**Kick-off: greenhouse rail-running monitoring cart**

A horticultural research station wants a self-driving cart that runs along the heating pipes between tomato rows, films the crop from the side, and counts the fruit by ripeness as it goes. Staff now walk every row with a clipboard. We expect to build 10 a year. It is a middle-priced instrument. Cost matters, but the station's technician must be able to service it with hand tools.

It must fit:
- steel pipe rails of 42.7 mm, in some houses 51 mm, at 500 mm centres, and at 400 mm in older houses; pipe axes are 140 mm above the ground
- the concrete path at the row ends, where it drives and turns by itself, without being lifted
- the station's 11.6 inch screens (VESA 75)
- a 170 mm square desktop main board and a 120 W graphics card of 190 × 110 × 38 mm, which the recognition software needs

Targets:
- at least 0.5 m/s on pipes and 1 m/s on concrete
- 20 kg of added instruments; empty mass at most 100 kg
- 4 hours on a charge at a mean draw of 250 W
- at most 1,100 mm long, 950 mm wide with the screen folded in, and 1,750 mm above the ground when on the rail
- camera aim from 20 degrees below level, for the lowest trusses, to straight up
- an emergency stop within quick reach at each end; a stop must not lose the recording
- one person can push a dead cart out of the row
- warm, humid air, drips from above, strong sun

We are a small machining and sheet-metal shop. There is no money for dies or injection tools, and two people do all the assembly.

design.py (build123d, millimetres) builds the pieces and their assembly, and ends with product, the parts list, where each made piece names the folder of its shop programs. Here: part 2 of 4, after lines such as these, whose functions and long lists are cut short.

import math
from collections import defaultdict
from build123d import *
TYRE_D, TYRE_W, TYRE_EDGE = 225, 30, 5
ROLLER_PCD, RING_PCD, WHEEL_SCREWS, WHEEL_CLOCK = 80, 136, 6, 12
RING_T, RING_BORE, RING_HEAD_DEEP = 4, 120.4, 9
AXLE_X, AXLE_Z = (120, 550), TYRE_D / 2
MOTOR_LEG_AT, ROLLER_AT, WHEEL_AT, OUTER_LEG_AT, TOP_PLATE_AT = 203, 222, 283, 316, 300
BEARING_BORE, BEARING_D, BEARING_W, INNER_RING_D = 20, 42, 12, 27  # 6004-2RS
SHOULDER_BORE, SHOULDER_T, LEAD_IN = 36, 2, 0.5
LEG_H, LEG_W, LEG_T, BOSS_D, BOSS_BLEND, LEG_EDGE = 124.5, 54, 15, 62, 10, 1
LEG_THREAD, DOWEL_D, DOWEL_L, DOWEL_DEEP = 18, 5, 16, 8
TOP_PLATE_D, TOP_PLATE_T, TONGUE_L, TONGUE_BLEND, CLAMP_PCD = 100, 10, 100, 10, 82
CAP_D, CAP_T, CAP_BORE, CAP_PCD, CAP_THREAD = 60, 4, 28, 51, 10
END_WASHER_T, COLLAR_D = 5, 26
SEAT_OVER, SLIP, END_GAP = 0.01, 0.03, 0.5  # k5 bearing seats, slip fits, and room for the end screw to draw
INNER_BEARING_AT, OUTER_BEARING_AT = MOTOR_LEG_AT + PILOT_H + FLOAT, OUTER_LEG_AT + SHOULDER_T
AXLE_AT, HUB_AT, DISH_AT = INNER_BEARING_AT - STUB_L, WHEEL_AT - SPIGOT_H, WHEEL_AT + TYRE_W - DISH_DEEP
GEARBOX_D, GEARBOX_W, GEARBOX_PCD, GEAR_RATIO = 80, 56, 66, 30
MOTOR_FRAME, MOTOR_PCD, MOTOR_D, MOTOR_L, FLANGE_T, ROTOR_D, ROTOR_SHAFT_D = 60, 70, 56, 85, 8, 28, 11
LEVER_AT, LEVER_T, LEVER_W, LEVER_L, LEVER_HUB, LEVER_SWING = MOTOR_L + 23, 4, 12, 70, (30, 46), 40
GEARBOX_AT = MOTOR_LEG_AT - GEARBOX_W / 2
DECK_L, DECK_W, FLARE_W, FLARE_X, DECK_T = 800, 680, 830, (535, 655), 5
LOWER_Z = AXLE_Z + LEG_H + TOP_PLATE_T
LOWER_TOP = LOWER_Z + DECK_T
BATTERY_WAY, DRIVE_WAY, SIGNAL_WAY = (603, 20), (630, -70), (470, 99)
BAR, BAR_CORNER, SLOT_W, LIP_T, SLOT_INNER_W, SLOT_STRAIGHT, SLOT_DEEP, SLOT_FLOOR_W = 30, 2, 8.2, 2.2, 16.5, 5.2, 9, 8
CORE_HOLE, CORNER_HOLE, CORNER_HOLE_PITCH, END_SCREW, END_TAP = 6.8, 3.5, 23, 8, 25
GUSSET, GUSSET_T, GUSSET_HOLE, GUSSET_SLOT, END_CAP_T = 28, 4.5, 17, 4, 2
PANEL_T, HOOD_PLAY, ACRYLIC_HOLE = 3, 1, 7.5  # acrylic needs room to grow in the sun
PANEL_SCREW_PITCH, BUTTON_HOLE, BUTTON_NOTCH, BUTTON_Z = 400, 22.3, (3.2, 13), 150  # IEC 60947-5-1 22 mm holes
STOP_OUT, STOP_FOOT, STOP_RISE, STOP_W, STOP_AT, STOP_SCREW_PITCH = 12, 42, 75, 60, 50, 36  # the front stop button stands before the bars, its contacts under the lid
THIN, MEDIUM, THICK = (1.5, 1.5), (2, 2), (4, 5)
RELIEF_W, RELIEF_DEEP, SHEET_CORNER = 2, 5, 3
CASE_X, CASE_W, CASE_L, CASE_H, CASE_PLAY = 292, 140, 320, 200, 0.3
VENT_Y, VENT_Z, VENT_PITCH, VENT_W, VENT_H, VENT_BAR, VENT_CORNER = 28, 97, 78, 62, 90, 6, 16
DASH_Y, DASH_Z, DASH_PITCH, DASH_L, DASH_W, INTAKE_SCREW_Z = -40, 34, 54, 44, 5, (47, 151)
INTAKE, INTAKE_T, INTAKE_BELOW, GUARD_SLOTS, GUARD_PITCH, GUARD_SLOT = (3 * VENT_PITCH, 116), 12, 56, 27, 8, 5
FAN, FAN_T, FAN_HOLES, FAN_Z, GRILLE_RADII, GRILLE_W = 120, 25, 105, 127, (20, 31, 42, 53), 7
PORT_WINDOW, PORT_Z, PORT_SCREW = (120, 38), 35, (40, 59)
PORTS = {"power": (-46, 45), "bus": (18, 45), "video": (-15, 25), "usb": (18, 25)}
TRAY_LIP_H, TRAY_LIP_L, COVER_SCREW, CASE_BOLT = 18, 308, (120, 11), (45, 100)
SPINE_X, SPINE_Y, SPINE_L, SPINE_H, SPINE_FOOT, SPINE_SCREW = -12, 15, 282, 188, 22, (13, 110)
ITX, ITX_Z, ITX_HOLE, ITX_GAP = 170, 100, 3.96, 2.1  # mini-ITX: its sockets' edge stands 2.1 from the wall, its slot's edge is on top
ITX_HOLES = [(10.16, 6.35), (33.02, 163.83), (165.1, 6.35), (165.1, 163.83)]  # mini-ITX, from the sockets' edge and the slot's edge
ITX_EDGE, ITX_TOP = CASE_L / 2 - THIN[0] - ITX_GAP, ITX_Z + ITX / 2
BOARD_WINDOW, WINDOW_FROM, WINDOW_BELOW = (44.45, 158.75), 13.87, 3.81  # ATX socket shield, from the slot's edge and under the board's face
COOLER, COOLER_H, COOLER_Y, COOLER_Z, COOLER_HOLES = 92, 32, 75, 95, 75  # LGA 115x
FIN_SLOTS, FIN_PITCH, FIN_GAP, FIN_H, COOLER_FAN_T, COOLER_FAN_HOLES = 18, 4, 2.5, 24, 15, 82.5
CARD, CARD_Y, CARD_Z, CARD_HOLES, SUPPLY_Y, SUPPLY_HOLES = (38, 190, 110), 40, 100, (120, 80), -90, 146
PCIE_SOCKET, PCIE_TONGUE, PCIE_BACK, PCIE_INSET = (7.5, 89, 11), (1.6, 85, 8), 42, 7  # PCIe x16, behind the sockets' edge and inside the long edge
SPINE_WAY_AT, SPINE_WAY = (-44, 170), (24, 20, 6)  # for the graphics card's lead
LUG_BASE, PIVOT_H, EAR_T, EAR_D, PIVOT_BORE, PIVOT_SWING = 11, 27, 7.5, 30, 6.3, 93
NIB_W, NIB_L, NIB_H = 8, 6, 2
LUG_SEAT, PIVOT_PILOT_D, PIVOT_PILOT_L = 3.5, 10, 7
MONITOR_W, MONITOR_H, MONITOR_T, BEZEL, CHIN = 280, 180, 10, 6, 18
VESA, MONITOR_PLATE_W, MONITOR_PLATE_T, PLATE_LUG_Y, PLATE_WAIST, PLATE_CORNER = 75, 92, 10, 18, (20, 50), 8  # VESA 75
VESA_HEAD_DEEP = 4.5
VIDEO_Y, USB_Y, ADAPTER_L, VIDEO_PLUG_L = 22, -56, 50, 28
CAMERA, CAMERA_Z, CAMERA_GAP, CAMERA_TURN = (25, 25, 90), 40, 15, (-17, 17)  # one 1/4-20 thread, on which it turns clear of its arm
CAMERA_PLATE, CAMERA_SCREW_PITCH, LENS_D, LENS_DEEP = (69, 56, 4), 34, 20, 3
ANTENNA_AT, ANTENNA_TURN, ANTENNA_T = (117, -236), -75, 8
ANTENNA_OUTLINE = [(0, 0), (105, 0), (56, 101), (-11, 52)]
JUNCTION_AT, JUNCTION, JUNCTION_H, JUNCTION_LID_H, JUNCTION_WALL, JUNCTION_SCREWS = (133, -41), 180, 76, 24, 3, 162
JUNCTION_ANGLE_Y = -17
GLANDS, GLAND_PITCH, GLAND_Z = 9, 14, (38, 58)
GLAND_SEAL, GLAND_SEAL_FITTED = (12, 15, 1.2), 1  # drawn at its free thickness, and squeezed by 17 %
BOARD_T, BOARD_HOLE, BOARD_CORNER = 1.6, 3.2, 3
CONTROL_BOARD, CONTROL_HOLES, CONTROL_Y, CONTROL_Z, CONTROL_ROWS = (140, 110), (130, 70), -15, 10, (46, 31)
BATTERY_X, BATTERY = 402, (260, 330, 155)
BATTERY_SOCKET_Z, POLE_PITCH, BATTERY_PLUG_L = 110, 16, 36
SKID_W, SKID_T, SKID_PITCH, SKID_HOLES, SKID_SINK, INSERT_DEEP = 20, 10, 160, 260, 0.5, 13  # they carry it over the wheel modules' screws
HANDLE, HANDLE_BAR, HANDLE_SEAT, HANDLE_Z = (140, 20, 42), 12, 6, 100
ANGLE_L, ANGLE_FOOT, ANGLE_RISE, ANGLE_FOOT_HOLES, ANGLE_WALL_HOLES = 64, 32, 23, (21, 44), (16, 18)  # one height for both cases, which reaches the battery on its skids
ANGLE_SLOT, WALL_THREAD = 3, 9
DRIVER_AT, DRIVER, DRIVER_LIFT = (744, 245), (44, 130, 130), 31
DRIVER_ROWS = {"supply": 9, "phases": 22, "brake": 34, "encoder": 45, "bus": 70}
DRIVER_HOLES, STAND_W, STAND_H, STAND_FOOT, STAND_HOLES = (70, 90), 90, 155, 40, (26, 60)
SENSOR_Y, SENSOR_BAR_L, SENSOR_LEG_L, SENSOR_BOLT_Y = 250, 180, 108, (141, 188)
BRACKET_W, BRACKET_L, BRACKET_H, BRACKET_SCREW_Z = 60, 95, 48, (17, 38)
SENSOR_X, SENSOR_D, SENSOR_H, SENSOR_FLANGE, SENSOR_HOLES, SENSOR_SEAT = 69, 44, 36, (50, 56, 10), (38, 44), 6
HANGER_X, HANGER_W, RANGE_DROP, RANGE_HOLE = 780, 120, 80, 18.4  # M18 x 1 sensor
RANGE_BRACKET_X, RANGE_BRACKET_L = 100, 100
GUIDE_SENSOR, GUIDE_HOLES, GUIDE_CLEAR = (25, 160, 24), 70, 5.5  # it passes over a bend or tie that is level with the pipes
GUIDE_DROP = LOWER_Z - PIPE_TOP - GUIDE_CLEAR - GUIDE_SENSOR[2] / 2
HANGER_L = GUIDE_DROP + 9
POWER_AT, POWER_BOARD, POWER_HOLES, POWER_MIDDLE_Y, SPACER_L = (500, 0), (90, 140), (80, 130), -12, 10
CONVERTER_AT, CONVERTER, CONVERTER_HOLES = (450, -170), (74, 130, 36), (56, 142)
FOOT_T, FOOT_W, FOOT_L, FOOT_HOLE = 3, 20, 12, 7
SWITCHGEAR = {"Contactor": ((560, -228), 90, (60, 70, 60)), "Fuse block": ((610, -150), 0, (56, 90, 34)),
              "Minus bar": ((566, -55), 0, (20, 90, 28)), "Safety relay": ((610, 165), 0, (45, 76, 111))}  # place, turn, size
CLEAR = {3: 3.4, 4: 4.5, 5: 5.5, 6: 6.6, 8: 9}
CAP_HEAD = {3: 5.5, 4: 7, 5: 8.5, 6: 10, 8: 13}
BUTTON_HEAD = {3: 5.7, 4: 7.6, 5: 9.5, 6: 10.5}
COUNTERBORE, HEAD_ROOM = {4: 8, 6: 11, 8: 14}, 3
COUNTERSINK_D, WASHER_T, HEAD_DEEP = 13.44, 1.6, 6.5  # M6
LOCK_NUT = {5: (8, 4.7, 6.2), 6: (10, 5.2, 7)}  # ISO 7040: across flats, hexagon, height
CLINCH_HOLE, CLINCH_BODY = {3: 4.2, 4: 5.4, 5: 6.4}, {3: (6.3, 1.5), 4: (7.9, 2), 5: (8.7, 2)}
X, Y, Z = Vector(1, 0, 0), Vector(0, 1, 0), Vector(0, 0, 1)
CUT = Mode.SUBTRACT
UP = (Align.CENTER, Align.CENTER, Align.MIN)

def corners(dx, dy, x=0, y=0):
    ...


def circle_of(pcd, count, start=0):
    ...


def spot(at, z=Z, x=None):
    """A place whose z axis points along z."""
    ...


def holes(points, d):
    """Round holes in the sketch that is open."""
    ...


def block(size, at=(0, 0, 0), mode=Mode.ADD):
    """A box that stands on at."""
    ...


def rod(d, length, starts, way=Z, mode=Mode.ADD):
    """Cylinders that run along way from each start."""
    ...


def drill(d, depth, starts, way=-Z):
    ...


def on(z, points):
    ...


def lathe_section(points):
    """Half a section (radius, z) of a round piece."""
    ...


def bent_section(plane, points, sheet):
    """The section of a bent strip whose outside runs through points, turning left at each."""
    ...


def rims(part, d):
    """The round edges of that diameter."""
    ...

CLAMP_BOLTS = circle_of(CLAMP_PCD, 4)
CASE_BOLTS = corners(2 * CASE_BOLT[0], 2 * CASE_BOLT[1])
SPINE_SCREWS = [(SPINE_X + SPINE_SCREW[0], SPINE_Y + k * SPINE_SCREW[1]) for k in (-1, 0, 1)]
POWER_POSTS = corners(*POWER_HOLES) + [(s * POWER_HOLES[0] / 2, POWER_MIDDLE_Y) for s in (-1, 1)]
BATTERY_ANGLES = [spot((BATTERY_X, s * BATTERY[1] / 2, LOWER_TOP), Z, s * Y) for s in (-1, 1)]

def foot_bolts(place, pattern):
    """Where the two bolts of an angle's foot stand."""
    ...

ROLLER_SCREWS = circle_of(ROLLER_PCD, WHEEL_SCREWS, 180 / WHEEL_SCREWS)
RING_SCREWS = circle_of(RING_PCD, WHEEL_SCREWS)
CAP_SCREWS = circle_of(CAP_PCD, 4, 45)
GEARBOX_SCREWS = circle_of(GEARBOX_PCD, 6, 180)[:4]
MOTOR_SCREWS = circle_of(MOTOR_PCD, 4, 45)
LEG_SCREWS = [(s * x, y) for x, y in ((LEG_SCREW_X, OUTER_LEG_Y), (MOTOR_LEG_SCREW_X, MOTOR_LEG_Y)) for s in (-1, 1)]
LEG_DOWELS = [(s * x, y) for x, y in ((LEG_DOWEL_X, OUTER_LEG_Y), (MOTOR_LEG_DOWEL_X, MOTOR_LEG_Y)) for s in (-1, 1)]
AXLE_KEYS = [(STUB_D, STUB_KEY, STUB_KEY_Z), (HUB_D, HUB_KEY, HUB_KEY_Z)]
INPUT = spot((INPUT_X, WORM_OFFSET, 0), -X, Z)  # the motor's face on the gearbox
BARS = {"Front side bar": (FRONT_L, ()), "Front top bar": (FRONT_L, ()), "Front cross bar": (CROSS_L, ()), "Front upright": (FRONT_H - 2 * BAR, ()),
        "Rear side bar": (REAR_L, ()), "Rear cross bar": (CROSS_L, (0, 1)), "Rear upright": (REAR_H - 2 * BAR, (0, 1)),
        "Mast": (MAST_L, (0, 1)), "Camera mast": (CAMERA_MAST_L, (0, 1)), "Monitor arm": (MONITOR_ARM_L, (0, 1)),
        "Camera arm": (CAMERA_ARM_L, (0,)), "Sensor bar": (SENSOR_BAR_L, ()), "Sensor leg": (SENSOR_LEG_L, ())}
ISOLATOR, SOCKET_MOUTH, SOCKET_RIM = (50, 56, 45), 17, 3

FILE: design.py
def make_charging_socket():
    """Plus, minus and pilot; plus is dead until the charger's plug joins the pilot to minus."""
    with BuildPart() as socket:
        rod(29, SOCKET_RIM, [(0, 0, 0)])
        rod(22, 24, [(0, 0, 0)], -Z)
        drill(SOCKET_MOUTH, SOCKET_RIM, [(0, 0, SOCKET_RIM)])
        drill(2.5, 12, on(0, circle_of(8, 3)))
    return socket.part


def make_socket_cap():
    with BuildPart() as cap:
        rod(SOCKET_MOUTH + 0.2, SOCKET_RIM - 0.5, [(0, 0, 0)], -Z)
        with BuildSketch():
            Circle(14.5)
            with Locations((0, -12)):
                SlotOverall(24, 12, rotation=90)
        extrude(amount=3)
    return cap.part


# ---------------------------------------------------------------- computer

TRAY_W, CASE_T = CASE_W - 2 * THIN[0], THIN[0]
VENT_COLUMNS = [VENT_Y + k * VENT_PITCH for k in (-1, 0, 1)]
COVER_SCREWS = {side: [(s * COVER_SCREW[0], z) for s in (-1, 1)] for side, z in ((-1, COVER_SCREW[1]), (1, CASE_H - COVER_SCREW[1]))}
FAN_SCREWS = corners(FAN_HOLES, FAN_HOLES, 0, FAN_Z)
PORT_SCREWS = [(s * PORT_SCREW[0], PORT_SCREW[1]) for s in (-1, 1)]
INTAKE_SCREWS = [(y, INTAKE_SCREW_Z[1]) for y in VENT_COLUMNS] + [(y, INTAKE_SCREW_Z[0]) for y in VENT_COLUMNS[::2]]
ITX_SCREWS = [(ITX_EDGE - back, ITX_TOP - down) for back, down in ITX_HOLES]
COOLER_SCREWS, COOLER_FAN_SCREWS = (corners(pitch, pitch, COOLER_Y, COOLER_Z) for pitch in (COOLER_HOLES, COOLER_FAN_HOLES))
CARD_SCREWS = corners(*CARD_HOLES, CARD_Y, CARD_Z)
SUPPLY_SCREWS = [(SUPPLY_Y, ITX_Z + s * SUPPLY_HOLES / 2) for s in (-1, 1)]
ITX_X = SPINE_X + CASE_T + SPACER_L
ITX_FACE = ITX_X + BOARD_T
COOLER_TOP = ITX_FACE + COOLER_H
BOARD_WINDOW_X, BOARD_WINDOW_Z = ITX_FACE - WINDOW_BELOW + BOARD_WINDOW[0] / 2, ITX_TOP - WINDOW_FROM - BOARD_WINDOW[1] / 2
PCIE_SLOT = spot((ITX_FACE + PCIE_SOCKET[2], ITX_EDGE - PCIE_BACK - PCIE_SOCKET[1] / 2, ITX_TOP - PCIE_INSET), X, Z)  # its mouth
CARD_FINGERS = Pos(SPINE_X - PCIE_INSET, CARD_Y - CARD[1] / 2 + PCIE_BACK + PCIE_SOCKET[1] / 2, CARD_Z + CARD[2] / 2)  # their root


def louvres():
    """Three columns of four slots."""
    with BuildSketch(Plane.YZ) as slots:
        with Locations([(y, VENT_Z) for y in VENT_COLUMNS]):
            RectangleRounded(VENT_W, VENT_H, VENT_CORNER)
            with GridLocations(0, (VENT_H + VENT_BAR) / 4, 1, 3):
                Rectangle(VENT_PITCH, VENT_BAR, mode=CUT)
    return slots.sketch


def vent_slots():
    """Too narrow for a finger."""
    with BuildSketch() as slots:
        with GridLocations(GUARD_PITCH, 0, GUARD_SLOTS, 1):
            SlotOverall(VENT_H, GUARD_SLOT, rotation=90)
    return slots.sketch


def make_fan_guard():
    """Lies behind the louvres; z = 0 faces them."""
    with BuildPart() as guard:
        with BuildSketch():
            with Locations((0, -INTAKE_BELOW)):
                RectangleRounded(*INTAKE, SHEET_CORNER, align=(Align.CENTER, Align.MIN))
            add(vent_slots(), mode=CUT)
            holes([(y - VENT_Y, z - VENT_Z) for y, z in INTAKE_SCREWS], CLEAR[3])
        extrude(amount=CASE_T)
    return guard.part


def make_case_tray():
    """Floor, back and both ends, with a lip along the front for the cover."""
    end, top, lip = CASE_L / 2, CASE_H - CASE_T - CASE_PLAY, TRAY_W / 2
    with BuildPart() as tray:
        extrude(bent_section(Plane.YZ, [(-end, top), (-end, 0), (end, 0), (end, top)], THIN), amount=lip - CASE_PLAY, both=True)
        fillet(tray.edges().filter_by(Axis.Y).group_by(Axis.Z)[-1], 2)
        for s in (-1, 1):
            block((2 * RELIEF_DEEP, TRAY_LIP_L + 2 * RELIEF_W, CASE_T), (s * lip, 0, 0), CUT)
        extrude(bent_section(Plane.XZ, [(-lip, TRAY_LIP_H), (-lip, 0), (lip, 0), (lip, top - THIN[1])], THIN), amount=TRAY_LIP_L / 2, both=True)
        extrude(spot((lip, VENT_Y, VENT_Z), X, Y) * vent_slots(), amount=-CASE_T, mode=CUT)
        with BuildSketch(Plane.XZ.offset(end)):
            for r in GRILLE_RADII:
                bridge = math.degrees(GRILLE_W / r)
                for k in range(4):
                    with Locations((0, FAN_Z)):
                        SlotArc(Edge.make_circle(r, start_angle=90 * k - 45 + bridge, end_angle=90 * k + 45 - bridge), GRILLE_W)
            with Locations((0, PORT_Z)):
                RectangleRounded(*PORT_WINDOW, 2)
        extrude(amount=-CASE_T, mode=CUT)
        drill(CLEAR[4], CASE_T, [(x, -end, z) for x, z in FAN_SCREWS], Y)
        drill(CLEAR[3], CASE_T, [(x, -end, z) for x, z in PORT_SCREWS], Y)
        with BuildSketch(Plane.XZ.offset(-end)):
            with Locations((BOARD_WINDOW_X, BOARD_WINDOW_Z)):
                RectangleRounded(*BOARD_WINDOW, 2)
        extrude(amount=CASE_T, mode=CUT)
        for s, points in COVER_SCREWS.items():
            drill(CLINCH_HOLE[3], CASE_T, [(s * lip, y, z) for y, z in points], -s * X)
        drill(CLINCH_HOLE[4], CASE_T, on(0, CASE_BOLTS), Z)
        drill(CLEAR[3], CASE_T, on(0, SPINE_SCREWS), Z)
    return tray.part


def make_case_cover():
    """Louvred front and top, with a lip over the tray's back."""
    side = CASE_W / 2
    with BuildPart() as cover:
        extrude(bent_section(Plane.XZ, [(side, CASE_H - TRAY_LIP_H), (side, CASE_H), (-side, CASE_H), (-side, CASE_PLAY)], THIN), amount=CASE_L / 2, both=True)
        extrude(louvres(), amount=-side, mode=CUT)
        with BuildSketch(Plane.YZ):
            with Locations((DASH_Y, DASH_Z)), GridLocations(DASH_PITCH, 0, 2, 1):
                SlotOverall(DASH_L, DASH_W)
        extrude(amount=-side, mode=CUT)
        drill(CLEAR[3], CASE_T, [(-side, y, z) for y, z in INTAKE_SCREWS], X)
        for s, points in COVER_SCREWS.items():
            drill(CLEAR[3], CASE_T, [(s * side, y, z) for y, z in points], -s * X)
    return cover.part


def make_case_spine():
    """Carries the graphics card on one side, main board and supply on the other."""
    with BuildPart() as spine:
        section = bent_section(Plane.XZ.offset(-SPINE_Y), [(SPINE_X, SPINE_H), (SPINE_X, CASE_T), (SPINE_X + SPINE_FOOT, CASE_T)], THIN)
        extrude(section, amount=SPINE_L / 2, both=True)
        drill(CLINCH_HOLE[3], CASE_T, on(CASE_T, SPINE_SCREWS), Z)
        drill(CLINCH_HOLE[3], CASE_T, [(SPINE_X, y, z) for y, z in ITX_SCREWS], X)
        drill(CLEAR[3], CASE_T, [(SPINE_X, y, z) for y, z in CARD_SCREWS + SUPPLY_SCREWS], X)
        with BuildSketch(Plane.YZ.offset(SPINE_X)):
            with Locations(SPINE_WAY_AT):
                RectangleRounded(*SPINE_WAY)
        extrude(amount=CASE_T, mode=CUT)
    return spine.part


def impeller(d, depth, at, way):
    """An opening with a hub, seven blades and a rim that holds them."""
    with BuildSketch(Plane(at, z_dir=way)) as gaps:
        Circle(d / 2)
        Circle(d / 6, mode=CUT)
        with PolarLocations(d / 3, 7):
            Rectangle(d / 2, d / 9, rotation=20, mode=CUT)
    extrude(gaps.sketch, amount=depth, mode=CUT)


def make_case_fan():
    start = CASE_T - CASE_L / 2
    with BuildPart() as fan:
        with BuildSketch(Plane.XZ.offset(-start)):
            with Locations((0, FAN_Z)):
                RectangleRounded(FAN, FAN, 6)
            holes(FAN_SCREWS, 4)
        extrude(amount=-FAN_T)
        impeller(FAN - 6, FAN_T, (0, start, FAN_Z), Y)
    return fan.part


INTAKE_X = 2 * CASE_T - CASE_W / 2


def make_intake_fans():
    with BuildPart() as fans:
        block((INTAKE_T, *INTAKE), (INTAKE_X + INTAKE_T / 2, VENT_Y, VENT_Z - INTAKE_BELOW))
        for y in VENT_COLUMNS:
            impeller(VENT_PITCH - 6, INTAKE_T, (INTAKE_X, y, VENT_Z), X)
        drill(3, INTAKE_T, [(INTAKE_X, y, z) for y, z in INTAKE_SCREWS], X)
    return fans.part


def make_graphics_card():
    deep, length, high = CARD
    with BuildPart() as card:
        block(CARD, (SPINE_X - deep / 2, CARD_Y, CARD_Z - high / 2))
        with Locations((SPINE_X - deep, CARD_Y, CARD_Z)), GridLocations(0, 10, 1, 17):
            Box(48, 6, 70, mode=CUT)
        block(PCIE_TONGUE, CARD_FINGERS.position)
        drill(3, 8, [(SPINE_X, y, z) for y, z in CARD_SCREWS], -X)
    return card.part


def make_main_board():
    shield_y = CASE_L / 2 - CASE_T - 0.65
    with BuildPart() as board:
        block((BOARD_T, ITX, ITX), (ITX_X + BOARD_T / 2, ITX_EDGE - ITX / 2, ITX_TOP - ITX))
        drill(ITX_HOLE, BOARD_T, [(ITX_X, y, z) for y, z in ITX_SCREWS], X)
        drill(CLEAR[3], BOARD_T, [(ITX_X, y, z) for y, z in COOLER_SCREWS], X)
        block((36, 29, 148), (ITX_FACE + 18, shield_y - 14.5, BOARD_WINDOW_Z - 74))  # sockets
        block((BOARD_WINDOW[0] + 3, 0.7, BOARD_WINDOW[1] + 3), (BOARD_WINDOW_X, shield_y, BOARD_WINDOW_Z - BOARD_WINDOW[1] / 2 - 1.5))  # their shield
        for y in (5, 15):
            block((30, 4, 133), (ITX_FACE + 15, y, ITX_Z - 66))  # memory
        block((12, 8, 52), (ITX_FACE + 6, -8, ITX_Z - 26))  # supply socket
        with Locations(PCIE_SLOT):
            block(PCIE_SOCKET, (0, 0, -PCIE_SOCKET[2]))
            block(PCIE_TONGUE, (0, 0, -PCIE_TONGUE[2]), CUT)
    return board.part


def make_riser_plug():
    """z = 0 is the slot's mouth."""
    with BuildPart() as plug:
        block(PCIE_SOCKET)
        block(PCIE_TONGUE, (0, 0, -PCIE_TONGUE[2]))
    return plug.part


def make_riser_socket():
    with BuildPart() as socket:
        block(PCIE_SOCKET)
        block(PCIE_TONGUE, mode=CUT)
    return socket.part


def make_processor_cooler():
    """Its channels run along y, toward the case fan."""
    with BuildPart() as cooler:
        block((COOLER_H, COOLER, COOLER), (ITX_FACE + COOLER_H / 2, COOLER_Y, COOLER_Z - COOLER / 2))
        with Locations([(COOLER_TOP, COOLER_Y, COOLER_Z + (k - (FIN_SLOTS - 1) / 2) * FIN_PITCH) for k in range(FIN_SLOTS)]):
            Box(2 * FIN_H, COOLER, FIN_GAP, mode=CUT)
        drill(3, 6, [(ITX_FACE, y, z) for y, z in COOLER_SCREWS], X)
        drill(3, 8, [(COOLER_TOP, y, z) for y, z in COOLER_FAN_SCREWS], -X)
    return cooler.part


def make_cooler_fan():
    """Draws through the slots in the tray's back, and blows into the fins."""
    with BuildPart() as fan:
        with BuildSketch(Plane.YZ.offset(COOLER_TOP)):
            with Locations((COOLER_Y, COOLER_Z)):
                RectangleRounded(COOLER, COOLER, 5)
            holes(COOLER_FAN_SCREWS, CLEAR[3])
        extrude(amount=COOLER_FAN_T)
        impeller(COOLER - 6, COOLER_FAN_T, (COOLER_TOP, COOLER_Y, COOLER_Z), X)
    return fan.part


def make_computer_supply():
    with BuildPart() as supply:
        block((26, 52, 160), (SPINE_X + CASE_T + 13, SUPPLY_Y, ITX_Z - 80))
        drill(3, 8, [(SPINE_X + CASE_T, y, z) for y, z in SUPPLY_SCREWS], X)
    return supply.part


PLUG_TONGUE = {"battery": (36, 16), "power": (16, 11), "bus": (26, 7), "video": (14, 5), "usb": (12, 5)}  # no two are alike
PLUG_KEY = {"battery": 6, "power": 4, "bus": 3}  # a clipped corner, so that it goes in one way round only
PLUG_DEEP, PLUG_L = 8, 22
PORT_PLACE = {port: spot((x, -CASE_L / 2, z), -Y, X) for port, (x, z) in PORTS.items()}


def tongue(port):
    with BuildSketch() as section:
        Rectangle(*PLUG_TONGUE[port])
        if port in PLUG_KEY:
            chamfer(section.vertices().sort_by(Axis((0, 0, 0), (1, 1, 0)))[-1], PLUG_KEY[port])
    return section.sketch


def make_port_module():
    end = -CASE_L / 2
    with BuildPart() as module:
        block((PORT_WINDOW[0] + 8, 22, 53), (0, end + CASE_T + 11, 12))
        block((PORT_WINDOW[0] - 4, CASE_T, PORT_WINDOW[1] - 4), (0, end + CASE_T / 2, PORT_Z - PORT_WINDOW[1] / 2 + 2))
        for port, place in PORT_PLACE.items():
            extrude(place * tongue(port), amount=-PLUG_DEEP, mode=CUT)
        drill(3, 8, [(x, end + CASE_T, z) for x, z in PORT_SCREWS], Y)
    return module.part


def make_plug(port, length=PLUG_L):
    """z = 0 is the socket's mouth."""
    w, h = PLUG_TONGUE[port]
    with BuildPart() as plug:
        block((w + 4, h + 4, length))
        fillet(plug.edges().filter_by(Axis.Z), 2)
        extrude(tongue(port), amount=-PLUG_DEEP)
    return plug.part


def make_antenna():
    with BuildPart() as antenna:
        with BuildSketch(Plane.XZ) as fin:
            Polygon(*ANTENNA_OUTLINE, align=None)
            fillet(fin.vertices().filter_by(lambda v: v.Y > 0), 3)
        extrude(amount=-ANTENNA_T)
        block((70, 22, 5), (45, 11, 0))  # adhesive foot
    return antenna.part


# ---------------------------------------------------------------- pivots, monitor and camera

EAR_X, PIVOT_SPACER_L = BAR / 2 - EAR_T, BAR - 2 * EAR_T


def make_pivot_lug(bore=PIVOT_PILOT_D):
    """Stands on a profile's end; two nibs in the slots keep it from turning."""
    with BuildPart() as lug:
        block((BAR, BAR, LUG_BASE))
        with BuildSketch(Plane.YZ.offset(EAR_X)):
            Rectangle(EAR_D, PIVOT_H, align=(Align.CENTER, Align.MIN))
            with Locations((0, PIVOT_H)):
                Circle(EAR_D / 2)
                Circle(bore / 2, mode=CUT)
        extrude(amount=EAR_T)
        for s in (-1, 1):
            block((NIB_W, NIB_L, NIB_H), (0, s * (BAR - NIB_L) / 2, -NIB_H))
        with Locations((0, 0, LUG_BASE)):
            CounterBoreHole(CLEAR[END_SCREW] / 2, COUNTERBORE[END_SCREW] / 2, LUG_BASE - LUG_SEAT)
    return lug.part


def make_tapped_pivot_lug():
    return make_pivot_lug(bore=6)


def make_pivot_spacer():
    """Its pilot sits in the fixed ear; squeezed between the two ears, it holds the pivot by friction."""
    with BuildPart() as spacer:
        Cylinder(EAR_D / 2, PIVOT_SPACER_L, align=UP)
        rod(PIVOT_PILOT_D - SLIP, PIVOT_PILOT_L, [(0, 0, PIVOT_SPACER_L)])
        chamfer([*rims(spacer, EAR_D), rims(spacer, PIVOT_PILOT_D - SLIP)[-1]], LEAD_IN)
        Hole(PIVOT_BORE / 2)
    return spacer.part


VESA_SCREWS = corners(VESA, VESA)
GROOVE, GROOVE_DEEP = (NIB_W + 0.2, NIB_L + 5, 2.2), NIB_H + 0.2  # width, length, corner
GROOVES = [(0, PLATE_LUG_Y + s * (BAR - NIB_L) / 2) for s in (-1, 1)]


def monitor_plate_outline():
    with BuildSketch() as outline:
        Rectangle(MONITOR_PLATE_W, MONITOR_PLATE_W)
        with GridLocations(MONITOR_PLATE_W, 0, 2, 1):
            Rectangle(2 * PLATE_WAIST[0], PLATE_WAIST[1], mode=CUT)
        fillet(outline.vertices(), PLATE_CORNER)
    return outline.sketch


def make_monitor_plate():
    """z = 0 faces the pivot."""
    with BuildPart() as plate:
        extrude(monitor_plate_outline(), amount=MONITOR_PLATE_T)
        with Locations([spot(at, -Z) for at in on(0, VESA_SCREWS)]):
            CounterBoreHole(CLEAR[4] / 2, COUNTERBORE[4] / 2, VESA_HEAD_DEEP)
        drill(END_SCREW, MONITOR_PLATE_T, [(0, PLATE_LUG_Y, 0)], Z)
        with BuildSketch():
            with Locations(GROOVES):
                RectangleRounded(*GROOVE)
        extrude(amount=GROOVE_DEEP, mode=CUT)
    return plate.part


SCREEN, SCREEN_ROOM = (MONITOR_W - 2 * BEZEL, MONITOR_H - BEZEL - CHIN, 1), 1


def make_monitor():
    """z = 0 is its back."""
    with BuildPart() as monitor:
        with BuildSketch():
            RectangleRounded(MONITOR_W, MONITOR_H, 4)
        extrude(amount=MONITOR_T)
        block(Vector(SCREEN) + (2 * SCREEN_ROOM, 2 * SCREEN_ROOM), (0, (CHIN - BEZEL) / 2, MONITOR_T - SCREEN[2]), CUT)
        drill(6, 0.6, [(MONITOR_W / 2 - 14, (CHIN - MONITOR_H) / 2, MONITOR_T)])  # power key
        drill(4, 6, on(0, VESA_SCREWS), Z)
        for y, port in ((VIDEO_Y, "video"), (USB_Y, "usb")):
            w, h = PLUG_TONGUE[port]
            block((PLUG_DEEP, w, h), ((PLUG_DEEP - MONITOR_W) / 2, y, (MONITOR_T - h) / 2), CUT)
    return monitor.part


def make_screen():
    with BuildPart() as screen:
        block(SCREEN, (0, (CHIN - BEZEL) / 2, MONITOR_T - SCREEN[2]))
    return screen.part


def make_video_adapter():
    w, h = PLUG_TONGUE["video"]
    with BuildPart() as adapter:
        block((21, MONITOR_T, ADAPTER_L))
        fillet(adapter.edges().filter_by(Axis.Z), 1.5)
        block((w, h, PLUG_DEEP), (0, 0, -PLUG_DEEP))
        block((w, h, PLUG_DEEP), (0, 0, ADAPTER_L - PLUG_DEEP), CUT)
    return adapter.part


def make_red_plug():
    with BuildPart() as plug:
        for z, w, h in ((0, 22, 11), (VIDEO_PLUG_L, 9, 8)):
            with BuildSketch(Plane.XY.offset(z)):
                RectangleRounded(w, h, 2)
        loft()
        block((*PLUG_TONGUE["video"], PLUG_DEEP), (0, 0, -PLUG_DEEP))
    return plug.part


CAMERA_Y = (BAR + CAMERA[1]) / 2 + CAMERA_GAP
CAMERA_PLATE_SCREWS = [(0, s * CAMERA_SCREW_PITCH / 2) for s in (-1, 1)]


def make_camera_plate():
    with BuildPart() as plate:
        with BuildSketch():
            with Locations(((CAMERA[1] + CAMERA_GAP) / 2, 0)):
                RectangleRounded(*CAMERA_PLATE)
            holes(CAMERA_PLATE_SCREWS + [(CAMERA_Y, 0)], CLEAR[6])
        extrude(amount=PANEL_T)
    return plate.part


def make_camera():
    w, deep, length = CAMERA
    with BuildPart() as camera:
        with BuildSketch():
            RectangleRounded(w, deep, 3)
        extrude(amount=length / 2, both=True)
        drill(LENS_D, LENS_DEEP, [(0, 0, length / 2)])
        rod(LENS_D - 6, LENS_DEEP - 1, [(0, 0, length / 2 - LENS_DEEP)])
        drill(6.35, 8, [(w / 2, 0, 0)], -X)
    return camera.part


# ---------------------------------------------------------------- brackets; the foot runs along x, the upright along z

def angle(foot, rise, width, sheet):
    """A bent angle with rounded ends."""
    with BuildPart() as blank:
        extrude(bent_section(Plane.XZ, [(0, rise), (0, 0), (foot, 0)], sheet), amount=width / 2, both=True)
        fillet(blank.edges().filter_by(Axis.Z).group_by(Axis.X)[-1] + blank.edges().filter_by(Axis.X).group_by(Axis.Z)[-1], SHEET_CORNER)
    return blank.part


def pair(first, pitch):
    return [(first, s * pitch / 2) for s in (-1, 1)]


def make_hold_down_angle():
    """The slots take up what a bought case is too wide or too narrow."""
    with BuildPart() as bracket:
        add(angle(ANGLE_FOOT, ANGLE_RISE, ANGLE_L, MEDIUM))
        with BuildSketch():
            with Locations(pair(*ANGLE_FOOT_HOLES)):
                SlotCenterToCenter(ANGLE_SLOT, CLEAR[5])
        extrude(amount=MEDIUM[0], mode=CUT)
        drill(CLEAR[4], MEDIUM[0], [(0, y, z) for z, y in pair(*ANGLE_WALL_HOLES)], X)
    return bracket.part


DRIVER_SCREWS = corners(*DRIVER_HOLES, 0, DRIVER[2] / 2)


def make_driver_stand():
    with BuildPart() as stand:
        add(angle(STAND_FOOT, STAND_H, STAND_W, THICK))
        drill(CLEAR[5], THICK[0], on(0, pair(*STAND_HOLES)), Z)
        drill(CLEAR[4], THICK[0], [(0, y, DRIVER_LIFT + z) for y, z in DRIVER_SCREWS], X)
    return stand.part


def make_guide_hanger():
    """Hangs under the leading edge, with the range sensor and the tape sensor."""
    with BuildPart() as hanger:
        add(angle(STAND_FOOT, HANGER_L, HANGER_W, THICK))
        drill(CLEAR[5], THICK[0], on(0, pair(*STAND_HOLES)), Z)
        drill(RANGE_HOLE, THICK[0], [(0, 0, RANGE_DROP)], X)
        drill(CLEAR[4], THICK[0], [(0, y, z) for z, y in pair(GUIDE_DROP, GUIDE_HOLES)], X)
    return hanger.part


def make_range_bracket():
    """Holds the range sensor that looks toward the aisle, set back by that sensor's blind zone."""
    with BuildPart() as bracket:
        add(angle(STAND_FOOT, RANGE_BRACKET_L, STAND_W, THICK))
        drill(CLEAR[6], THICK[0], on(0, pair(*STAND_HOLES)), Z)
        drill(RANGE_HOLE, THICK[0], [(0, 0, RANGE_DROP)], X)
    return bracket.part


def make_stop_bracket():
    """Its foot lies on the side of the computer frame's front upright, and its upright holds the stop button before the bars."""
    with BuildPart() as bracket:
        add(angle(STOP_FOOT, STOP_RISE, STOP_W, THICK))
        drill(CLEAR[6], THICK[0], on(0, pair(STOP_OUT + BAR / 2, STOP_SCREW_PITCH)), Z)
        drill(BUTTON_HOLE, THICK[0], [(0, 0, STOP_AT)], X)
        block((THICK[0], BUTTON_NOTCH[1], BUTTON_NOTCH[0]), (THICK[0] / 2, -BUTTON_NOTCH[1] / 2, STOP_AT - BUTTON_NOTCH[0] / 2), CUT)
    return bracket.part


SENSOR_SCREWS = corners(*SENSOR_HOLES, SENSOR_X, 0)


def make_sensor_bracket():
    with BuildPart() as bracket:
        add(angle(BRACKET_L, BRACKET_H, BRACKET_W, THICK))
        drill(4, THICK[0], on(0, SENSOR_SCREWS), Z)
        drill(CLEAR[6], THICK[0], [(0, 0, z) for z in BRACKET_SCREW_Z], X)
    return bracket.part


# ---------------------------------------------------------------- sensors and electrical units

def make_rail_sensor():
    """Hangs under z = 0, 20 above the pipe."""
    with BuildPart() as sensor:
        with BuildSketch():
            RectangleRounded(*SENSOR_FLANGE[:2], 4)
            holes(corners(*SENSOR_HOLES), CLEAR[4])
        extrude(amount=-SENSOR_FLANGE[2])
        rod(SENSOR_D, SENSOR_H, [(0, 0, 0)], -Z)
        fillet(rims(sensor, SENSOR_D)[0], 3)
        drill(COUNTERBORE[4], SENSOR_H, on(-SENSOR_SEAT, corners(*SENSOR_HOLES)))
    return sensor.part


def make_guide_sensor():
    deep, length, high = GUIDE_SENSOR
    with BuildPart() as sensor:
        block(GUIDE_SENSOR, (-deep / 2, 0, -high / 2))
        fillet(sensor.edges().filter_by(Axis.Y), 2)
        drill(4, 9, on(0, pair(0, GUIDE_HOLES)), -X)
    return sensor.part


RANGE_L = 45


def make_range_sensor():
    with BuildPart() as sensor:
        rod(24, 12, [(0, 0, 0)])
        rod(18, RANGE_L, [(0, 0, 0)], -Z)
        drill(16, 1.5, [(0, 0, 12)])
    return sensor.part


HANDLE_PITCH = HANDLE[0] - HANDLE[1]
SKID_SCREWS = corners(SKID_PITCH, SKID_HOLES)
BATTERY_THREADS = [(4, WALL_THREAD, [(x, s * BATTERY[1] / 2, z - SKID_T) for z, x in pair(*ANGLE_WALL_HOLES)], -s * Y) for s in (-1, 1)]
BATTERY_THREADS += [(6, INSERT_DEEP, on(0, SKID_SCREWS), Z), (6, INSERT_DEEP, [(x, BATTERY[1] / 2, z) for z, x in pair(HANDLE_Z, HANDLE_PITCH)], -Y)]
BATTERY_MOUTH = spot((BATTERY[0] / 2, BATTERY_WAY[1], BATTERY_SOCKET_Z), X, Y)


def make_battery():
    """Its socket is sunk, so that it slides out between the posts on the far side, by its handle."""
    with BuildPart() as battery:
        block(BATTERY)
        fillet(battery.edges().filter_by(Axis.Z), 8)
        chamfer(battery.edges().group_by(Axis.Z)[-1], 2)
        extrude(BATTERY_MOUTH * tongue("battery"), amount=-PLUG_DEEP, mode=CUT)
        for size, deep, starts, way in BATTERY_THREADS:
            drill(size, deep, starts, way)
    return battery.part


def make_battery_skid():
    """z = 0 slides on the deck."""
    with BuildPart() as skid:
        block((SKID_W, BATTERY[1], SKID_T))
        with Locations([spot(at, -Z) for at in on(0, pair(0, SKID_HOLES))]):
            CounterSinkHole(CLEAR[6] / 2, COUNTERSINK_D / 2 + SKID_SINK, counter_sink_angle=90)
    return skid.part


def make_battery_handle():
    length, w, high = HANDLE
    with BuildPart() as handle:
        block(HANDLE)
        block((length - 2 * w, w, high - HANDLE_BAR), mode=CUT)
        fillet(handle.edges().filter_by(Axis.Y).filter_by_position(Axis.Z, 1, high), 4)
        with Locations([(s * HANDLE_PITCH / 2, 0, high) for s in (-1, 1)]):
            CounterBoreHole(CLEAR[6] / 2, COUNTERBORE[6] / 2, high - HANDLE_SEAT)
    return handle.part


GLAND_SPOTS = [((k - GLANDS // 2) * GLAND_PITCH, GLAND_Z[k % 2]) for k in range(GLANDS)]
JUNCTION_THREADS = [((s * JUNCTION / 2, JUNCTION_ANGLE_Y + y, z), -s * X) for s in (-1, 1) for z, y in pair(*ANGLE_WALL_HOLES)]
JUNCTION_LID_SCREWS = corners(JUNCTION_SCREWS, JUNCTION_SCREWS)
CONTROL_POSTS = corners(*CONTROL_HOLES) + pair(0, CONTROL_HOLES[1])
CONTROL_SCREWS = [(x, CONTROL_Y + y) for x, y in CONTROL_POSTS]
LID_SEAT = 7
GASKET_FROM, GASKET_TO, GASKET_GROOVE_DEEP, GASKET_H = 1, 3.5, 2, 2.9  # from the inner wall; squeezed by 31 %


def junction_room():
    with BuildSketch() as room:
        RectangleRounded(JUNCTION - 2 * JUNCTION_WALL, JUNCTION - 2 * JUNCTION_WALL, 5)
        with Locations(corners(JUNCTION_SCREWS + 4, JUNCTION_SCREWS + 4)):
            RectangleRounded(18, 18, 6, mode=CUT)
    return room.sketch


def gasket_band():
    """Runs along the wall, and passes inside the lid's screws."""
    room = junction_room()
    return offset(room, GASKET_TO) - offset(room, GASKET_FROM)


def make_junction_box():
    with BuildPart() as box:
        with BuildSketch():
            RectangleRounded(JUNCTION, JUNCTION, 8)
        extrude(amount=JUNCTION_H)
        with BuildSketch(Plane.XY.offset(JUNCTION_H)):
            RectangleRounded(JUNCTION + 3, JUNCTION + 3, 9.5)
        extrude(amount=-7)
        extrude(Pos(0, 0, JUNCTION_WALL) * junction_room(), amount=JUNCTION_H, mode=CUT)
        rod(8, CONTROL_Z, on(0, CONTROL_SCREWS))
        drill(3, 7, on(CONTROL_Z, CONTROL_SCREWS))
        drill(4, 10, on(JUNCTION_H, JUNCTION_LID_SCREWS))
        drill(12, JUNCTION_WALL, [(x, JUNCTION / 2, z) for x, z in GLAND_SPOTS], -Y)
        for at, way in JUNCTION_THREADS:
            rod(9, WALL_THREAD + JUNCTION_WALL, [at], way)
            drill(4, WALL_THREAD, [at], way)
    return box.part


def make_junction_lid():
    groove = gasket_band()
    with BuildPart() as lid:
        with BuildSketch():
            RectangleRounded(JUNCTION, JUNCTION, 8)
        extrude(amount=JUNCTION_LID_H)
        fillet(lid.edges().group_by(Axis.Z)[-1], 3)
        with BuildSketch():
            RectangleRounded(JUNCTION + 3, JUNCTION + 3, 9.5)
        extrude(amount=9)
        extrude(junction_room(), amount=JUNCTION_LID_H - JUNCTION_WALL, mode=CUT)
        extrude(groove, amount=GASKET_GROOVE_DEEP, dir=Z, mode=CUT)
        with Locations(on(JUNCTION_LID_H, JUNCTION_LID_SCREWS)):
            CounterBoreHole(CLEAR[4] / 2, COUNTERBORE[4] / 2, LID_SEAT)
    return lid.part


def make_junction_gasket():
    """Drawn at its free height."""
    band = gasket_band()
    with BuildPart() as gasket:
        extrude(band, amount=GASKET_H, dir=Z)
    return gasket.part

GLAND_L = 22


def make_gland():
    with BuildPart() as gland:
        with BuildSketch():
            RegularPolygon(7.5, 6, major_radius=False)
        extrude(amount=3.5)
        rod(12, 8 + GLAND_L, [(0, 0, -8)])
        rod(16.7, GLAND_L - 5.5, [(0, 0, 5.5)])
        chamfer(rims(gland, 16.7)[-1], 2)
        Hole(3)
    return gland.part


def bare_board(size, posts):
    with BuildPart() as board:
        with BuildSketch():
            RectangleRounded(*size, BOARD_CORNER)
            holes(posts, BOARD_HOLE)
        extrude(amount=BOARD_T)
    return board.part


def make_control_board():
    """Sensor inputs, the contactor's switch with the charger's interlock, and the RS-485 bus."""
    return bare_board(CONTROL_BOARD, CONTROL_POSTS)


def make_power_board():
    """Fuses for converter, controls and charger, the charger's relay and the drivers' precharge resistor; the drives' current does not pass it."""
    return bare_board(POWER_BOARD, POWER_POSTS)


DRIVER_SOCKET_L = 4


def make_driver():
    deep, length, high = DRIVER
    with BuildPart() as driver:
        block(DRIVER)
        with Locations((-deep / 2, 0, high / 2 + 14)), GridLocations(0, 11, 1, 10):
            Box(16, 6, high, mode=CUT)
        for z in DRIVER_ROWS.values():
            block((26, length + 2 * DRIVER_SOCKET_L, 9), (0, 0, z - 4.5))
        drill(4, 9, [(deep / 2, y, z) for y, z in DRIVER_SCREWS], -X)
    return driver.part


def make_loose_plug(size):
    """A keyed connector on a lead, with a latch on top."""
    with BuildPart() as plug:
        block(size)
        fillet(plug.edges().filter_by(Axis.Y), 1.5)
        block((size[0] / 3, size[1] / 2, 2), (0, 0, size[2]))
    return plug.part


SERVICE_PLUG = (12, 16, 12)


def make_converter():
    with BuildPart() as converter:
        block((CONVERTER[0], CONVERTER_HOLES[1] + 10, FOOT_T))
        block(CONVERTER)
        with Locations((0, 0, CONVERTER[2])), GridLocations(9, 0, 7, 1):
            Box(5, CONVERTER[1] - 40, 20, mode=CUT)
        drill(CLEAR[4], FOOT_T, on(FOOT_T, corners(*CONVERTER_HOLES)))
    return converter.part


def make_switchgear(piece, barriers):
    """A covered unit on two feet; grooves part its terminals."""
    size = SWITCHGEAR[piece][2]
    with BuildPart() as gear:
        block((FOOT_W, size[1] + 2 * FOOT_L, FOOT_T))
        block(size)
        with Locations((0, 0, size[2])), GridLocations(0, size[1] / (barriers + 1), 1, barriers):
            Box(size[0], 2, 6, mode=CUT)
        drill(CLEAR[4], FOOT_T, on(FOOT_T, pair(0, size[1] + 2 * FOOT_HOLE)))
    return gear.part


# ---------------------------------------------------------------- standard parts

def hex_socket(across, top, depth):
    with BuildSketch(Plane.XY.offset(top)) as socket:
        RegularPolygon(across / 2, 6, major_radius=False)
    extrude(socket.sketch, amount=-depth, mode=CUT)


def make_cap_screw(d, length):
    with BuildPart() as screw:
        rod(CAP_HEAD[d], d, [(0, 0, 0)])
        chamfer(rims(screw, CAP_HEAD[d])[-1], d / 12)
        rod(d, length, [(0, 0, 0)], -Z)
        hex_socket(0.8 * d, d, 0.55 * d)
    return screw.part


def make_button_screw(d, length):
    head, high = BUTTON_HEAD[d] / 2, 0.55 * d
    with BuildPart() as screw:
        with BuildSketch(Plane.XZ):
            with BuildLine():
                Polyline((0.4 * d, high), (0, high), (0, -length), (d / 2, -length), (d / 2, 0), (head, 0), (head, 0.08 * d))
                RadiusArc((head, 0.08 * d), (0.4 * d, high), -d)
            make_face()
        revolve(axis=Axis.Z)
        hex_socket(0.62 * d, high, 0.35 * d)
    return screw.part


def make_sunk_screw(length):
    with BuildPart() as screw:
        revolve(lathe_section([(0, -length), (3, -length), (3, 3 - COUNTERSINK_D / 2), (COUNTERSINK_D / 2, 0), (0, 0)]), Axis.Z)
        hex_socket(4, 0, 2.2)
    return screw.part


def make_tripod_screw():
    with BuildPart() as screw:
        rod(11, 3, [(0, 0, 0)])
        rod(6.35, 9.5, [(0, 0, 0)], -Z)
        hex_socket(4, 3, 2)
    return screw.part


def make_ring(bore, d, high):
    with BuildPart() as ring:
        Cylinder(d / 2, high, align=UP)
        Hole(bore / 2)
    return ring.part


def make_lock_nut(size):
    across, hexagon, high = LOCK_NUT[size]
    with BuildPart() as nut:
        with BuildSketch():
            RegularPolygon(across / 2, 6, major_radius=False)
        extrude(amount=hexagon)
        rod(0.94 * across, high, [(0, 0, 0)])
        Hole(size / 2)
    return nut.part


def make_clinch_nut(size):
    with BuildPart() as nut:
        rod(CLINCH_HOLE[size], 0.9, [(0, 0, 0)], -Z)
        rod(*CLINCH_BODY[size], [(0, 0, 0)])
        Hole(size / 2)
    return nut.part


def make_hex_spacer():
    with BuildPart() as spacer:
        with BuildSketch():
            RegularPolygon(2.75, 6, major_radius=False)
        extrude(amount=SPACER_L)
        rod(3, 5, [(0, 0, 0)], -Z)
        drill(3, 7, [(0, 0, SPACER_L)])
    return spacer.part


def make_dowel():
    with BuildPart() as dowel:
        Cylinder(DOWEL_D / 2, DOWEL_L, align=UP)
        chamfer(dowel.edges().filter_by(GeomType.CIRCLE), LEAD_IN)
    return dowel.part


# ---------------------------------------------------------------- where each copy stands, in the order of assembly

places, bodies, joins, order, joints, couples, drives, cables = defaultdict(list), defaultdict(list, chassis=[]), [], [], [], [], [], []
bar_steps = {}


def put(piece, *spots, body="chassis"):
    """Adds copies of a piece, and gives their names."""
    names = [f"{piece}-{len(places[piece]) + k + 1}" for k in range(len(spots))]
    places[piece] += spots
    bodies[body] += names
    return names


def step(copies, way=None, travel=40):
    return {"put": copies} if way is None else {"put": copies, "from": list(way), "travel": travel}


def group(name, steps):
    """Is built aside, and goes in as one."""
    order.append({"group": name, "steps": steps})
    return ["@" + name]


def join(kind, copies, to):
    joins.extend([copy, to[0], kind] for copy in copies)


def plug_in(plugs, socket):
    join("press", plugs, socket)  # their sprung contacts and latches hold them, and a hand pulls them


def facing(place, way=Z):
    """A direction of that place, in the cart's frame."""
    return (place * Pos(way)).position - place.position


def screws(piece, place, points, way=Z, body="chassis", travel=None):
    """A step that drives screws in at those points of a place; their heads point along way."""
    copies = put(piece, *[place * spot(at, way) for at in points], body=body)
    return step(copies, facing(place, way), travel or int(piece.rpartition("x")[2]) + 2)


def bar(piece, start, along, across=None, body="chassis"):
    """A profile, which takes its slot nuts before it goes in."""
    place = spot(start, along, across)
    name = put(piece, place, body=body)[0]
    bar_steps[name] = (place, body, [step([name])])
    return name


def with_nuts(*bars):
    return [group(name, bar_steps[name][2])[0] if len(bar_steps[name][2]) > 1 else name for name in bars]


def slot_screws(piece, on_bars, grip, way):
    """A step that screws through grip into slot nuts; on_bars pairs each profile with a point on its face."""
    heads = []
    for name, at in on_bars:
        place, body, steps = bar_steps[name]
        along = facing(place)
        if len(steps) == 1:
            steps.append(step([], along, BARS[name.rpartition("-")[0]][0] + 10))
        steps[1]["put"] += put("Slot nut", spot(at, way, along), body=body)
        heads += put(piece, spot(Vector(at) + way * grip, way), body=body)
    return step(heads, way, 14)


def gusset(corner, first, along_first, second, along_second, first_at=GUSSET_HOLE):
    """The steps that seat a gusset in the corner between two profiles, screw it to the first, and screw it to the second."""
    corner = Vector(corner)
    return [step(put("Gusset", spot(corner, along_second, along_first)), (along_first + along_second).normalized(), 20),
            slot_screws("Cap screw M6x12", [(first, corner + along_first * first_at)], GUSSET_T, along_second),
            slot_screws("Cap screw M6x12", [(second, corner + along_second * GUSSET_HOLE)], GUSSET_T, along_first)]


def through_window(screw, out):
    """Inside a closed frame, a screw comes in from the side out."""
    return {"put": screw["put"], "path": [list(Vector(screw["from"]) * 2 * BAR), list(out * 2 * BAR)]}


def cable_ties(name, place, along, face, body="chassis", out=None):
    """The steps that turn cable ties into a slot of the profile at that place; inside a closed frame they come in from the side out."""
    steps = []
    for z in along:
        at = place * spot(face * BAR / 2 + Z * z, face, Z)
        tie = put("Cable tie", at, body=body)
        join("clamp", tie, [name])
        way_in = step(tie, facing(at), 8) if out is None else {"put": tie, "path": [list(facing(at) * 8), list(out * 2 * BAR)]}
        steps.append({**way_in, "turn": {"at": list(at.position), "axis": list(facing(at)), "angle": 90}})
    return steps


def grommets(piece, deck, z, points):
    copies = put(piece, *[Pos(at) for at in on(z, points)])
    join("snap", copies, deck)
    return step(copies, Z, 10)


def glands(wall, points, thickness):
    """The steps that fit cable glands in a wall whose outside is z = 0."""
    return [step(put(piece, *[wall * spot((x, y, z), way, X) for x, y in points]), facing(wall, way), 12)
            for piece, z, way in (("Gland seal", 0, Z), ("Gland", GLAND_SEAL_FITTED, Z), ("Gland nut", -thickness, -Z))]


def bearing(place, wheel, axle):
    inner = put("Bearing inner ring", place, body=wheel)
    join("press", inner, axle)
    return inner + put("Bearing outer ring", place)


def module_place(x, side):
    return spot((x, 0, AXLE_Z), side * Y, -side * X)


def gearbox_place(x, side):
    return spot((x, side * GEARBOX_AT, AXLE_Z), -Y, X)


WHEELS = {f"{end} {name}": (x, side) for end, x in zip(("front", "rear"), AXLE_X) for name, side in (("near", -1), ("far", 1))}


def wheel_module(name):
    """Motor, gearbox, axle and wheel are keyed to each other; the two legs carry the load."""
    x, side = WHEELS[name]
    wheel, rotor, release, out = f"{name} wheel", f"{name} rotor", f"{name} brake release", side * Y
    fixed = lambda at: module_place(x, side) * Pos(0, 0, at)
    turning = lambda at: fixed(at) * Rot(0, 0, WHEEL_CLOCK)

    core, tyre = put("Wheel core", turning(WHEEL_AT), body=wheel), put("Tyre", turning(WHEEL_AT), body=wheel)
    join("overmould", tyre, core)  # cured on the core in its mould, not slid on
    double_wheel = group(wheel, [
        step(core), step(tyre, out),
        step(put("Guide ring", turning(WHEEL_AT - RING_T), body=wheel), -out),
        screws("Cap screw M4x25", turning(WHEEL_AT), on(TYRE_W - RING_HEAD_DEEP, RING_SCREWS), body=wheel),
        step(put("Roller", turning(ROLLER_AT), body=wheel), -out),
        screws("Cap screw M6x30", turning(DISH_AT), on(0, ROLLER_SCREWS), body=wheel)])

    axle = put("Axle", turning(AXLE_AT), body=wheel)
    keys = [put(piece, turning(AXLE_AT) * Pos(d / 2 - size[2], 0, z), body=wheel)[0] for piece, (d, size, z) in zip(("Key 5x45", "Key 6x20"), AXLE_KEYS)]
    join("press", keys, axle)  # a tight P9 fit, drawn size on size
    keyed_axle = group(f"{name} axle", [step(axle), step(keys, facing(turning(0), X), 10)])

    motor = gearbox_place(x, side) * INPUT
    output, worm = put("Gearbox output", turning(GEARBOX_AT), body=wheel), put("Gearbox worm", motor, body=rotor)
    stator, shaft = put("Motor stator", motor), put("Motor rotor", motor, body=rotor)
    brake, lever = put("Motor brake", motor), put("Brake lever", motor, body=release)
    top = fixed(TOP_PLATE_AT) * spot((0, LEG_H, 0), Y, -X)
    legs = put("Motor leg", fixed(MOTOR_LEG_AT)), put("Outer leg", fixed(OUTER_LEG_AT))
    dowels = put("Dowel", *[top * Pos(dx, dy, -DOWEL_DEEP) for dx, dy in LEG_DOWELS])
    join("press", dowels[:2], legs[1])
    join("press", dowels[2:], legs[0])
    module = group(f"{name} module", [
        step(legs[0]), step(keyed_axle, out, 90),
        step(bearing(fixed(INNER_BEARING_AT), wheel, axle), -out, 75),
        step(put("Gearbox", gearbox_place(x, side)) + output + worm, -out, 60),
        screws("Cap screw M6x60", fixed(MOTOR_LEG_AT), on(HEAD_DEEP - GEARBOX_W, GEARBOX_SCREWS), -Z),
        step(stator + shaft + brake + lever + put("Motor encoder", motor), X),
        screws("Cap screw M4x16", motor, on(-FLANGE_T, MOTOR_SCREWS), -Z),
        step(double_wheel, out, 120),
        step(put("Hub spacer", fixed(DISH_AT), body=wheel), out),
        step(legs[1], out),
        step(bearing(fixed(OUTER_BEARING_AT), wheel, axle), out, 20),
        step(put("End washer", fixed(OUTER_BEARING_AT + BEARING_W), body=wheel), out, 10),
        screws("Black sunk screw M6x20", fixed(OUTER_BEARING_AT + BEARING_W), [(0, 0, END_WASHER_T)], body=wheel),
        step(put("Bearing cap", fixed(OUTER_LEG_AT + LEG_T)), out, 10),
        screws("Cap screw M4x12", fixed(OUTER_LEG_AT + LEG_T), on(CAP_T, CAP_SCREWS)),
        step(dowels, Z, 12), step(put("Top plate", top), Z, 20),
        screws("Cap screw M6x20", top, on(TOP_PLATE_T - HEAD_DEEP, LEG_SCREWS))])

    for body, at, axis in ((wheel, fixed(WHEEL_AT + TYRE_W / 2), Y), (rotor, motor, X)):
        joints.append({"name": body, "type": "hinge", "on": "chassis", "moves": body, "at": list(at.position), "axis": list(axis)})
    joints.append({"name": release, "type": "hinge", "on": "chassis", "moves": release, "at": list((motor * Pos(0, 0, -LEVER_AT)).position),
                   "axis": list(X), "range": [0, LEVER_SWING], "holds_by": lever + brake})
    couples.append({"follows": rotor, "drive": wheel, "ratio": GEAR_RATIO, "between": worm + output, "unit": True})
    drives.append({"joint": wheel, "by": stator + shaft, "rated": 15, "peak": 30, "speed": 600, "brake": True})
    deck_top = TOP_PLATE_T + DECK_T
    # For gauges of 360 to 500 the module is set in the deck's slots, and each sensor leg along its bar; drawn fixed at 500
    return [step(module, -Z), step(put("Washer M6", *[top * Pos(at) for at in on(deck_top, CLAMP_BOLTS)]), Z, 10),
            screws("Cap screw M6x16", top, on(deck_top + WASHER_T, CLAMP_BOLTS))]


def bolt_down(feet, pattern, sheet):
    """The steps that bolt angles' feet to the lower deck."""
    points = [(place * Pos(x, y)) for place in feet for x, y in pair(*pattern)]
    way = facing(feet[0])
    return [step(put("Button screw M5x16", *[at * Pos(0, 0, sheet[0]) for at in points]), way, 18),
            step(put("Lock nut M5", *[at * spot((0, 0, -DECK_T), -Z) for at in points]), -way, 14)]


def to_case(angle_place):
    """The step that screws an angle to the case that it holds."""
    return screws("Button screw M4x10", angle_place, [(MEDIUM[0], y, z) for z, y in pair(*ANGLE_WALL_HOLES)], X)


def hold_down(angle_place):
    return [step(put("Hold-down angle", angle_place), facing(angle_place, X), 10), to_case(angle_place)]


def range_sensor(bracket):
    return [step(put("Range sensor", bracket * spot((0, 0, RANGE_DROP), -X)), facing(bracket, -X), 50),
            step(put("Sensor nut", bracket * spot((THICK[0], 0, RANGE_DROP), X)), facing(bracket, X), 50)]


SENSOR_BAR_Z = LOWER_Z - BAR
SENSOR_BRACKETS = [spot((x, SENSOR_Y, SENSOR_BAR_Z - SENSOR_LEG_L), Z, way) for x, way in ((0, -X), (DECK_L, X))]


def rail_finder(x, bracket):
    """An inductive sensor on an outrigger tells when the pipe is under the wheel."""
    beam = bar("Sensor bar", (x, SENSOR_Y + BAR / 2, SENSOR_BAR_Z + BAR / 2), -Y, X)
    leg = bar("Sensor leg", (x, SENSOR_Y, SENSOR_BAR_Z), -Z, X)
    corner = gusset((x, SENSOR_Y - BAR / 2, SENSOR_BAR_Z), beam, -Y, leg, -Z)
    fixing = slot_screws("Button screw M6x12", [(leg, (bracket * Pos(0, 0, z)).position) for z in BRACKET_SCREW_Z], THICK[0], facing(bracket, X))
    to_deck = slot_screws("Button screw M6x12", [(beam, (x, y, LOWER_Z)) for y in SENSOR_BOLT_Y], DECK_T, Z)
    outrigger = group(f"outrigger on {beam}", [
        step(with_nuts(beam)), step(with_nuts(leg), -Z), *corner, step(put("Sensor bracket", bracket), facing(bracket, X)), fixing,
        step(put("Rail sensor", bracket * Pos(SENSOR_X, 0)), -Z), screws("Cap screw M4x10", bracket, on(-SENSOR_SEAT, SENSOR_SCREWS), -Z)])
    return [step(outrigger, -Z), to_deck]


JUNCTION_PLACE = Pos(*JUNCTION_AT, LOWER_TOP)
BATTERY_PLACE = Pos(BATTERY_X, 0, LOWER_TOP + SKID_T)


def battery_bay(deck):
    """The pack slides in from the far side against the near angle; four screws and one plug free it."""
    near, far = BATTERY_ANGLES
    nuts = put("Clinch nut M5", *[spot(at - Z * DECK_T, -Z) for place in BATTERY_ANGLES for at in foot_bolts(place, ANGLE_FOOT_HOLES)])
    join("press", nuts, deck)
    pack, plug = put("Battery", BATTERY_PLACE), put("Battery plug", BATTERY_PLACE * BATTERY_MOUTH)
    plug_in(plug, pack)
    skids = put("Battery skid", *[BATTERY_PLACE * Pos(s * SKID_PITCH / 2, 0, -SKID_T) for s in (-1, 1)])
    battery = group("battery", [step(pack), step(skids, -Z), screws("Sunk screw M6x20", BATTERY_PLACE, on(SKID_SINK - SKID_T, SKID_SCREWS), -Z), *hold_down(far)])
    to_deck = [screws("Button screw M5x12", place, on(MEDIUM[0], pair(*ANGLE_FOOT_HOLES))) for place in BATTERY_ANGLES]
    handle = BATTERY_PLACE * spot((0, BATTERY[1] / 2, HANDLE_Z), Y, X)
    return step(nuts, -Z, 5), [
        step(put("Hold-down angle", near), Z), to_deck[0], step(battery, Y, DECK_W), to_case(near), to_deck[1],
        step(put("Battery handle", handle), Y), screws("Cap screw M6x16", handle, [(s * HANDLE_PITCH / 2, 0, HANDLE_SEAT) for s in (-1, 1)], travel=HANDLE[2]),
        step(plug, X, 12)]
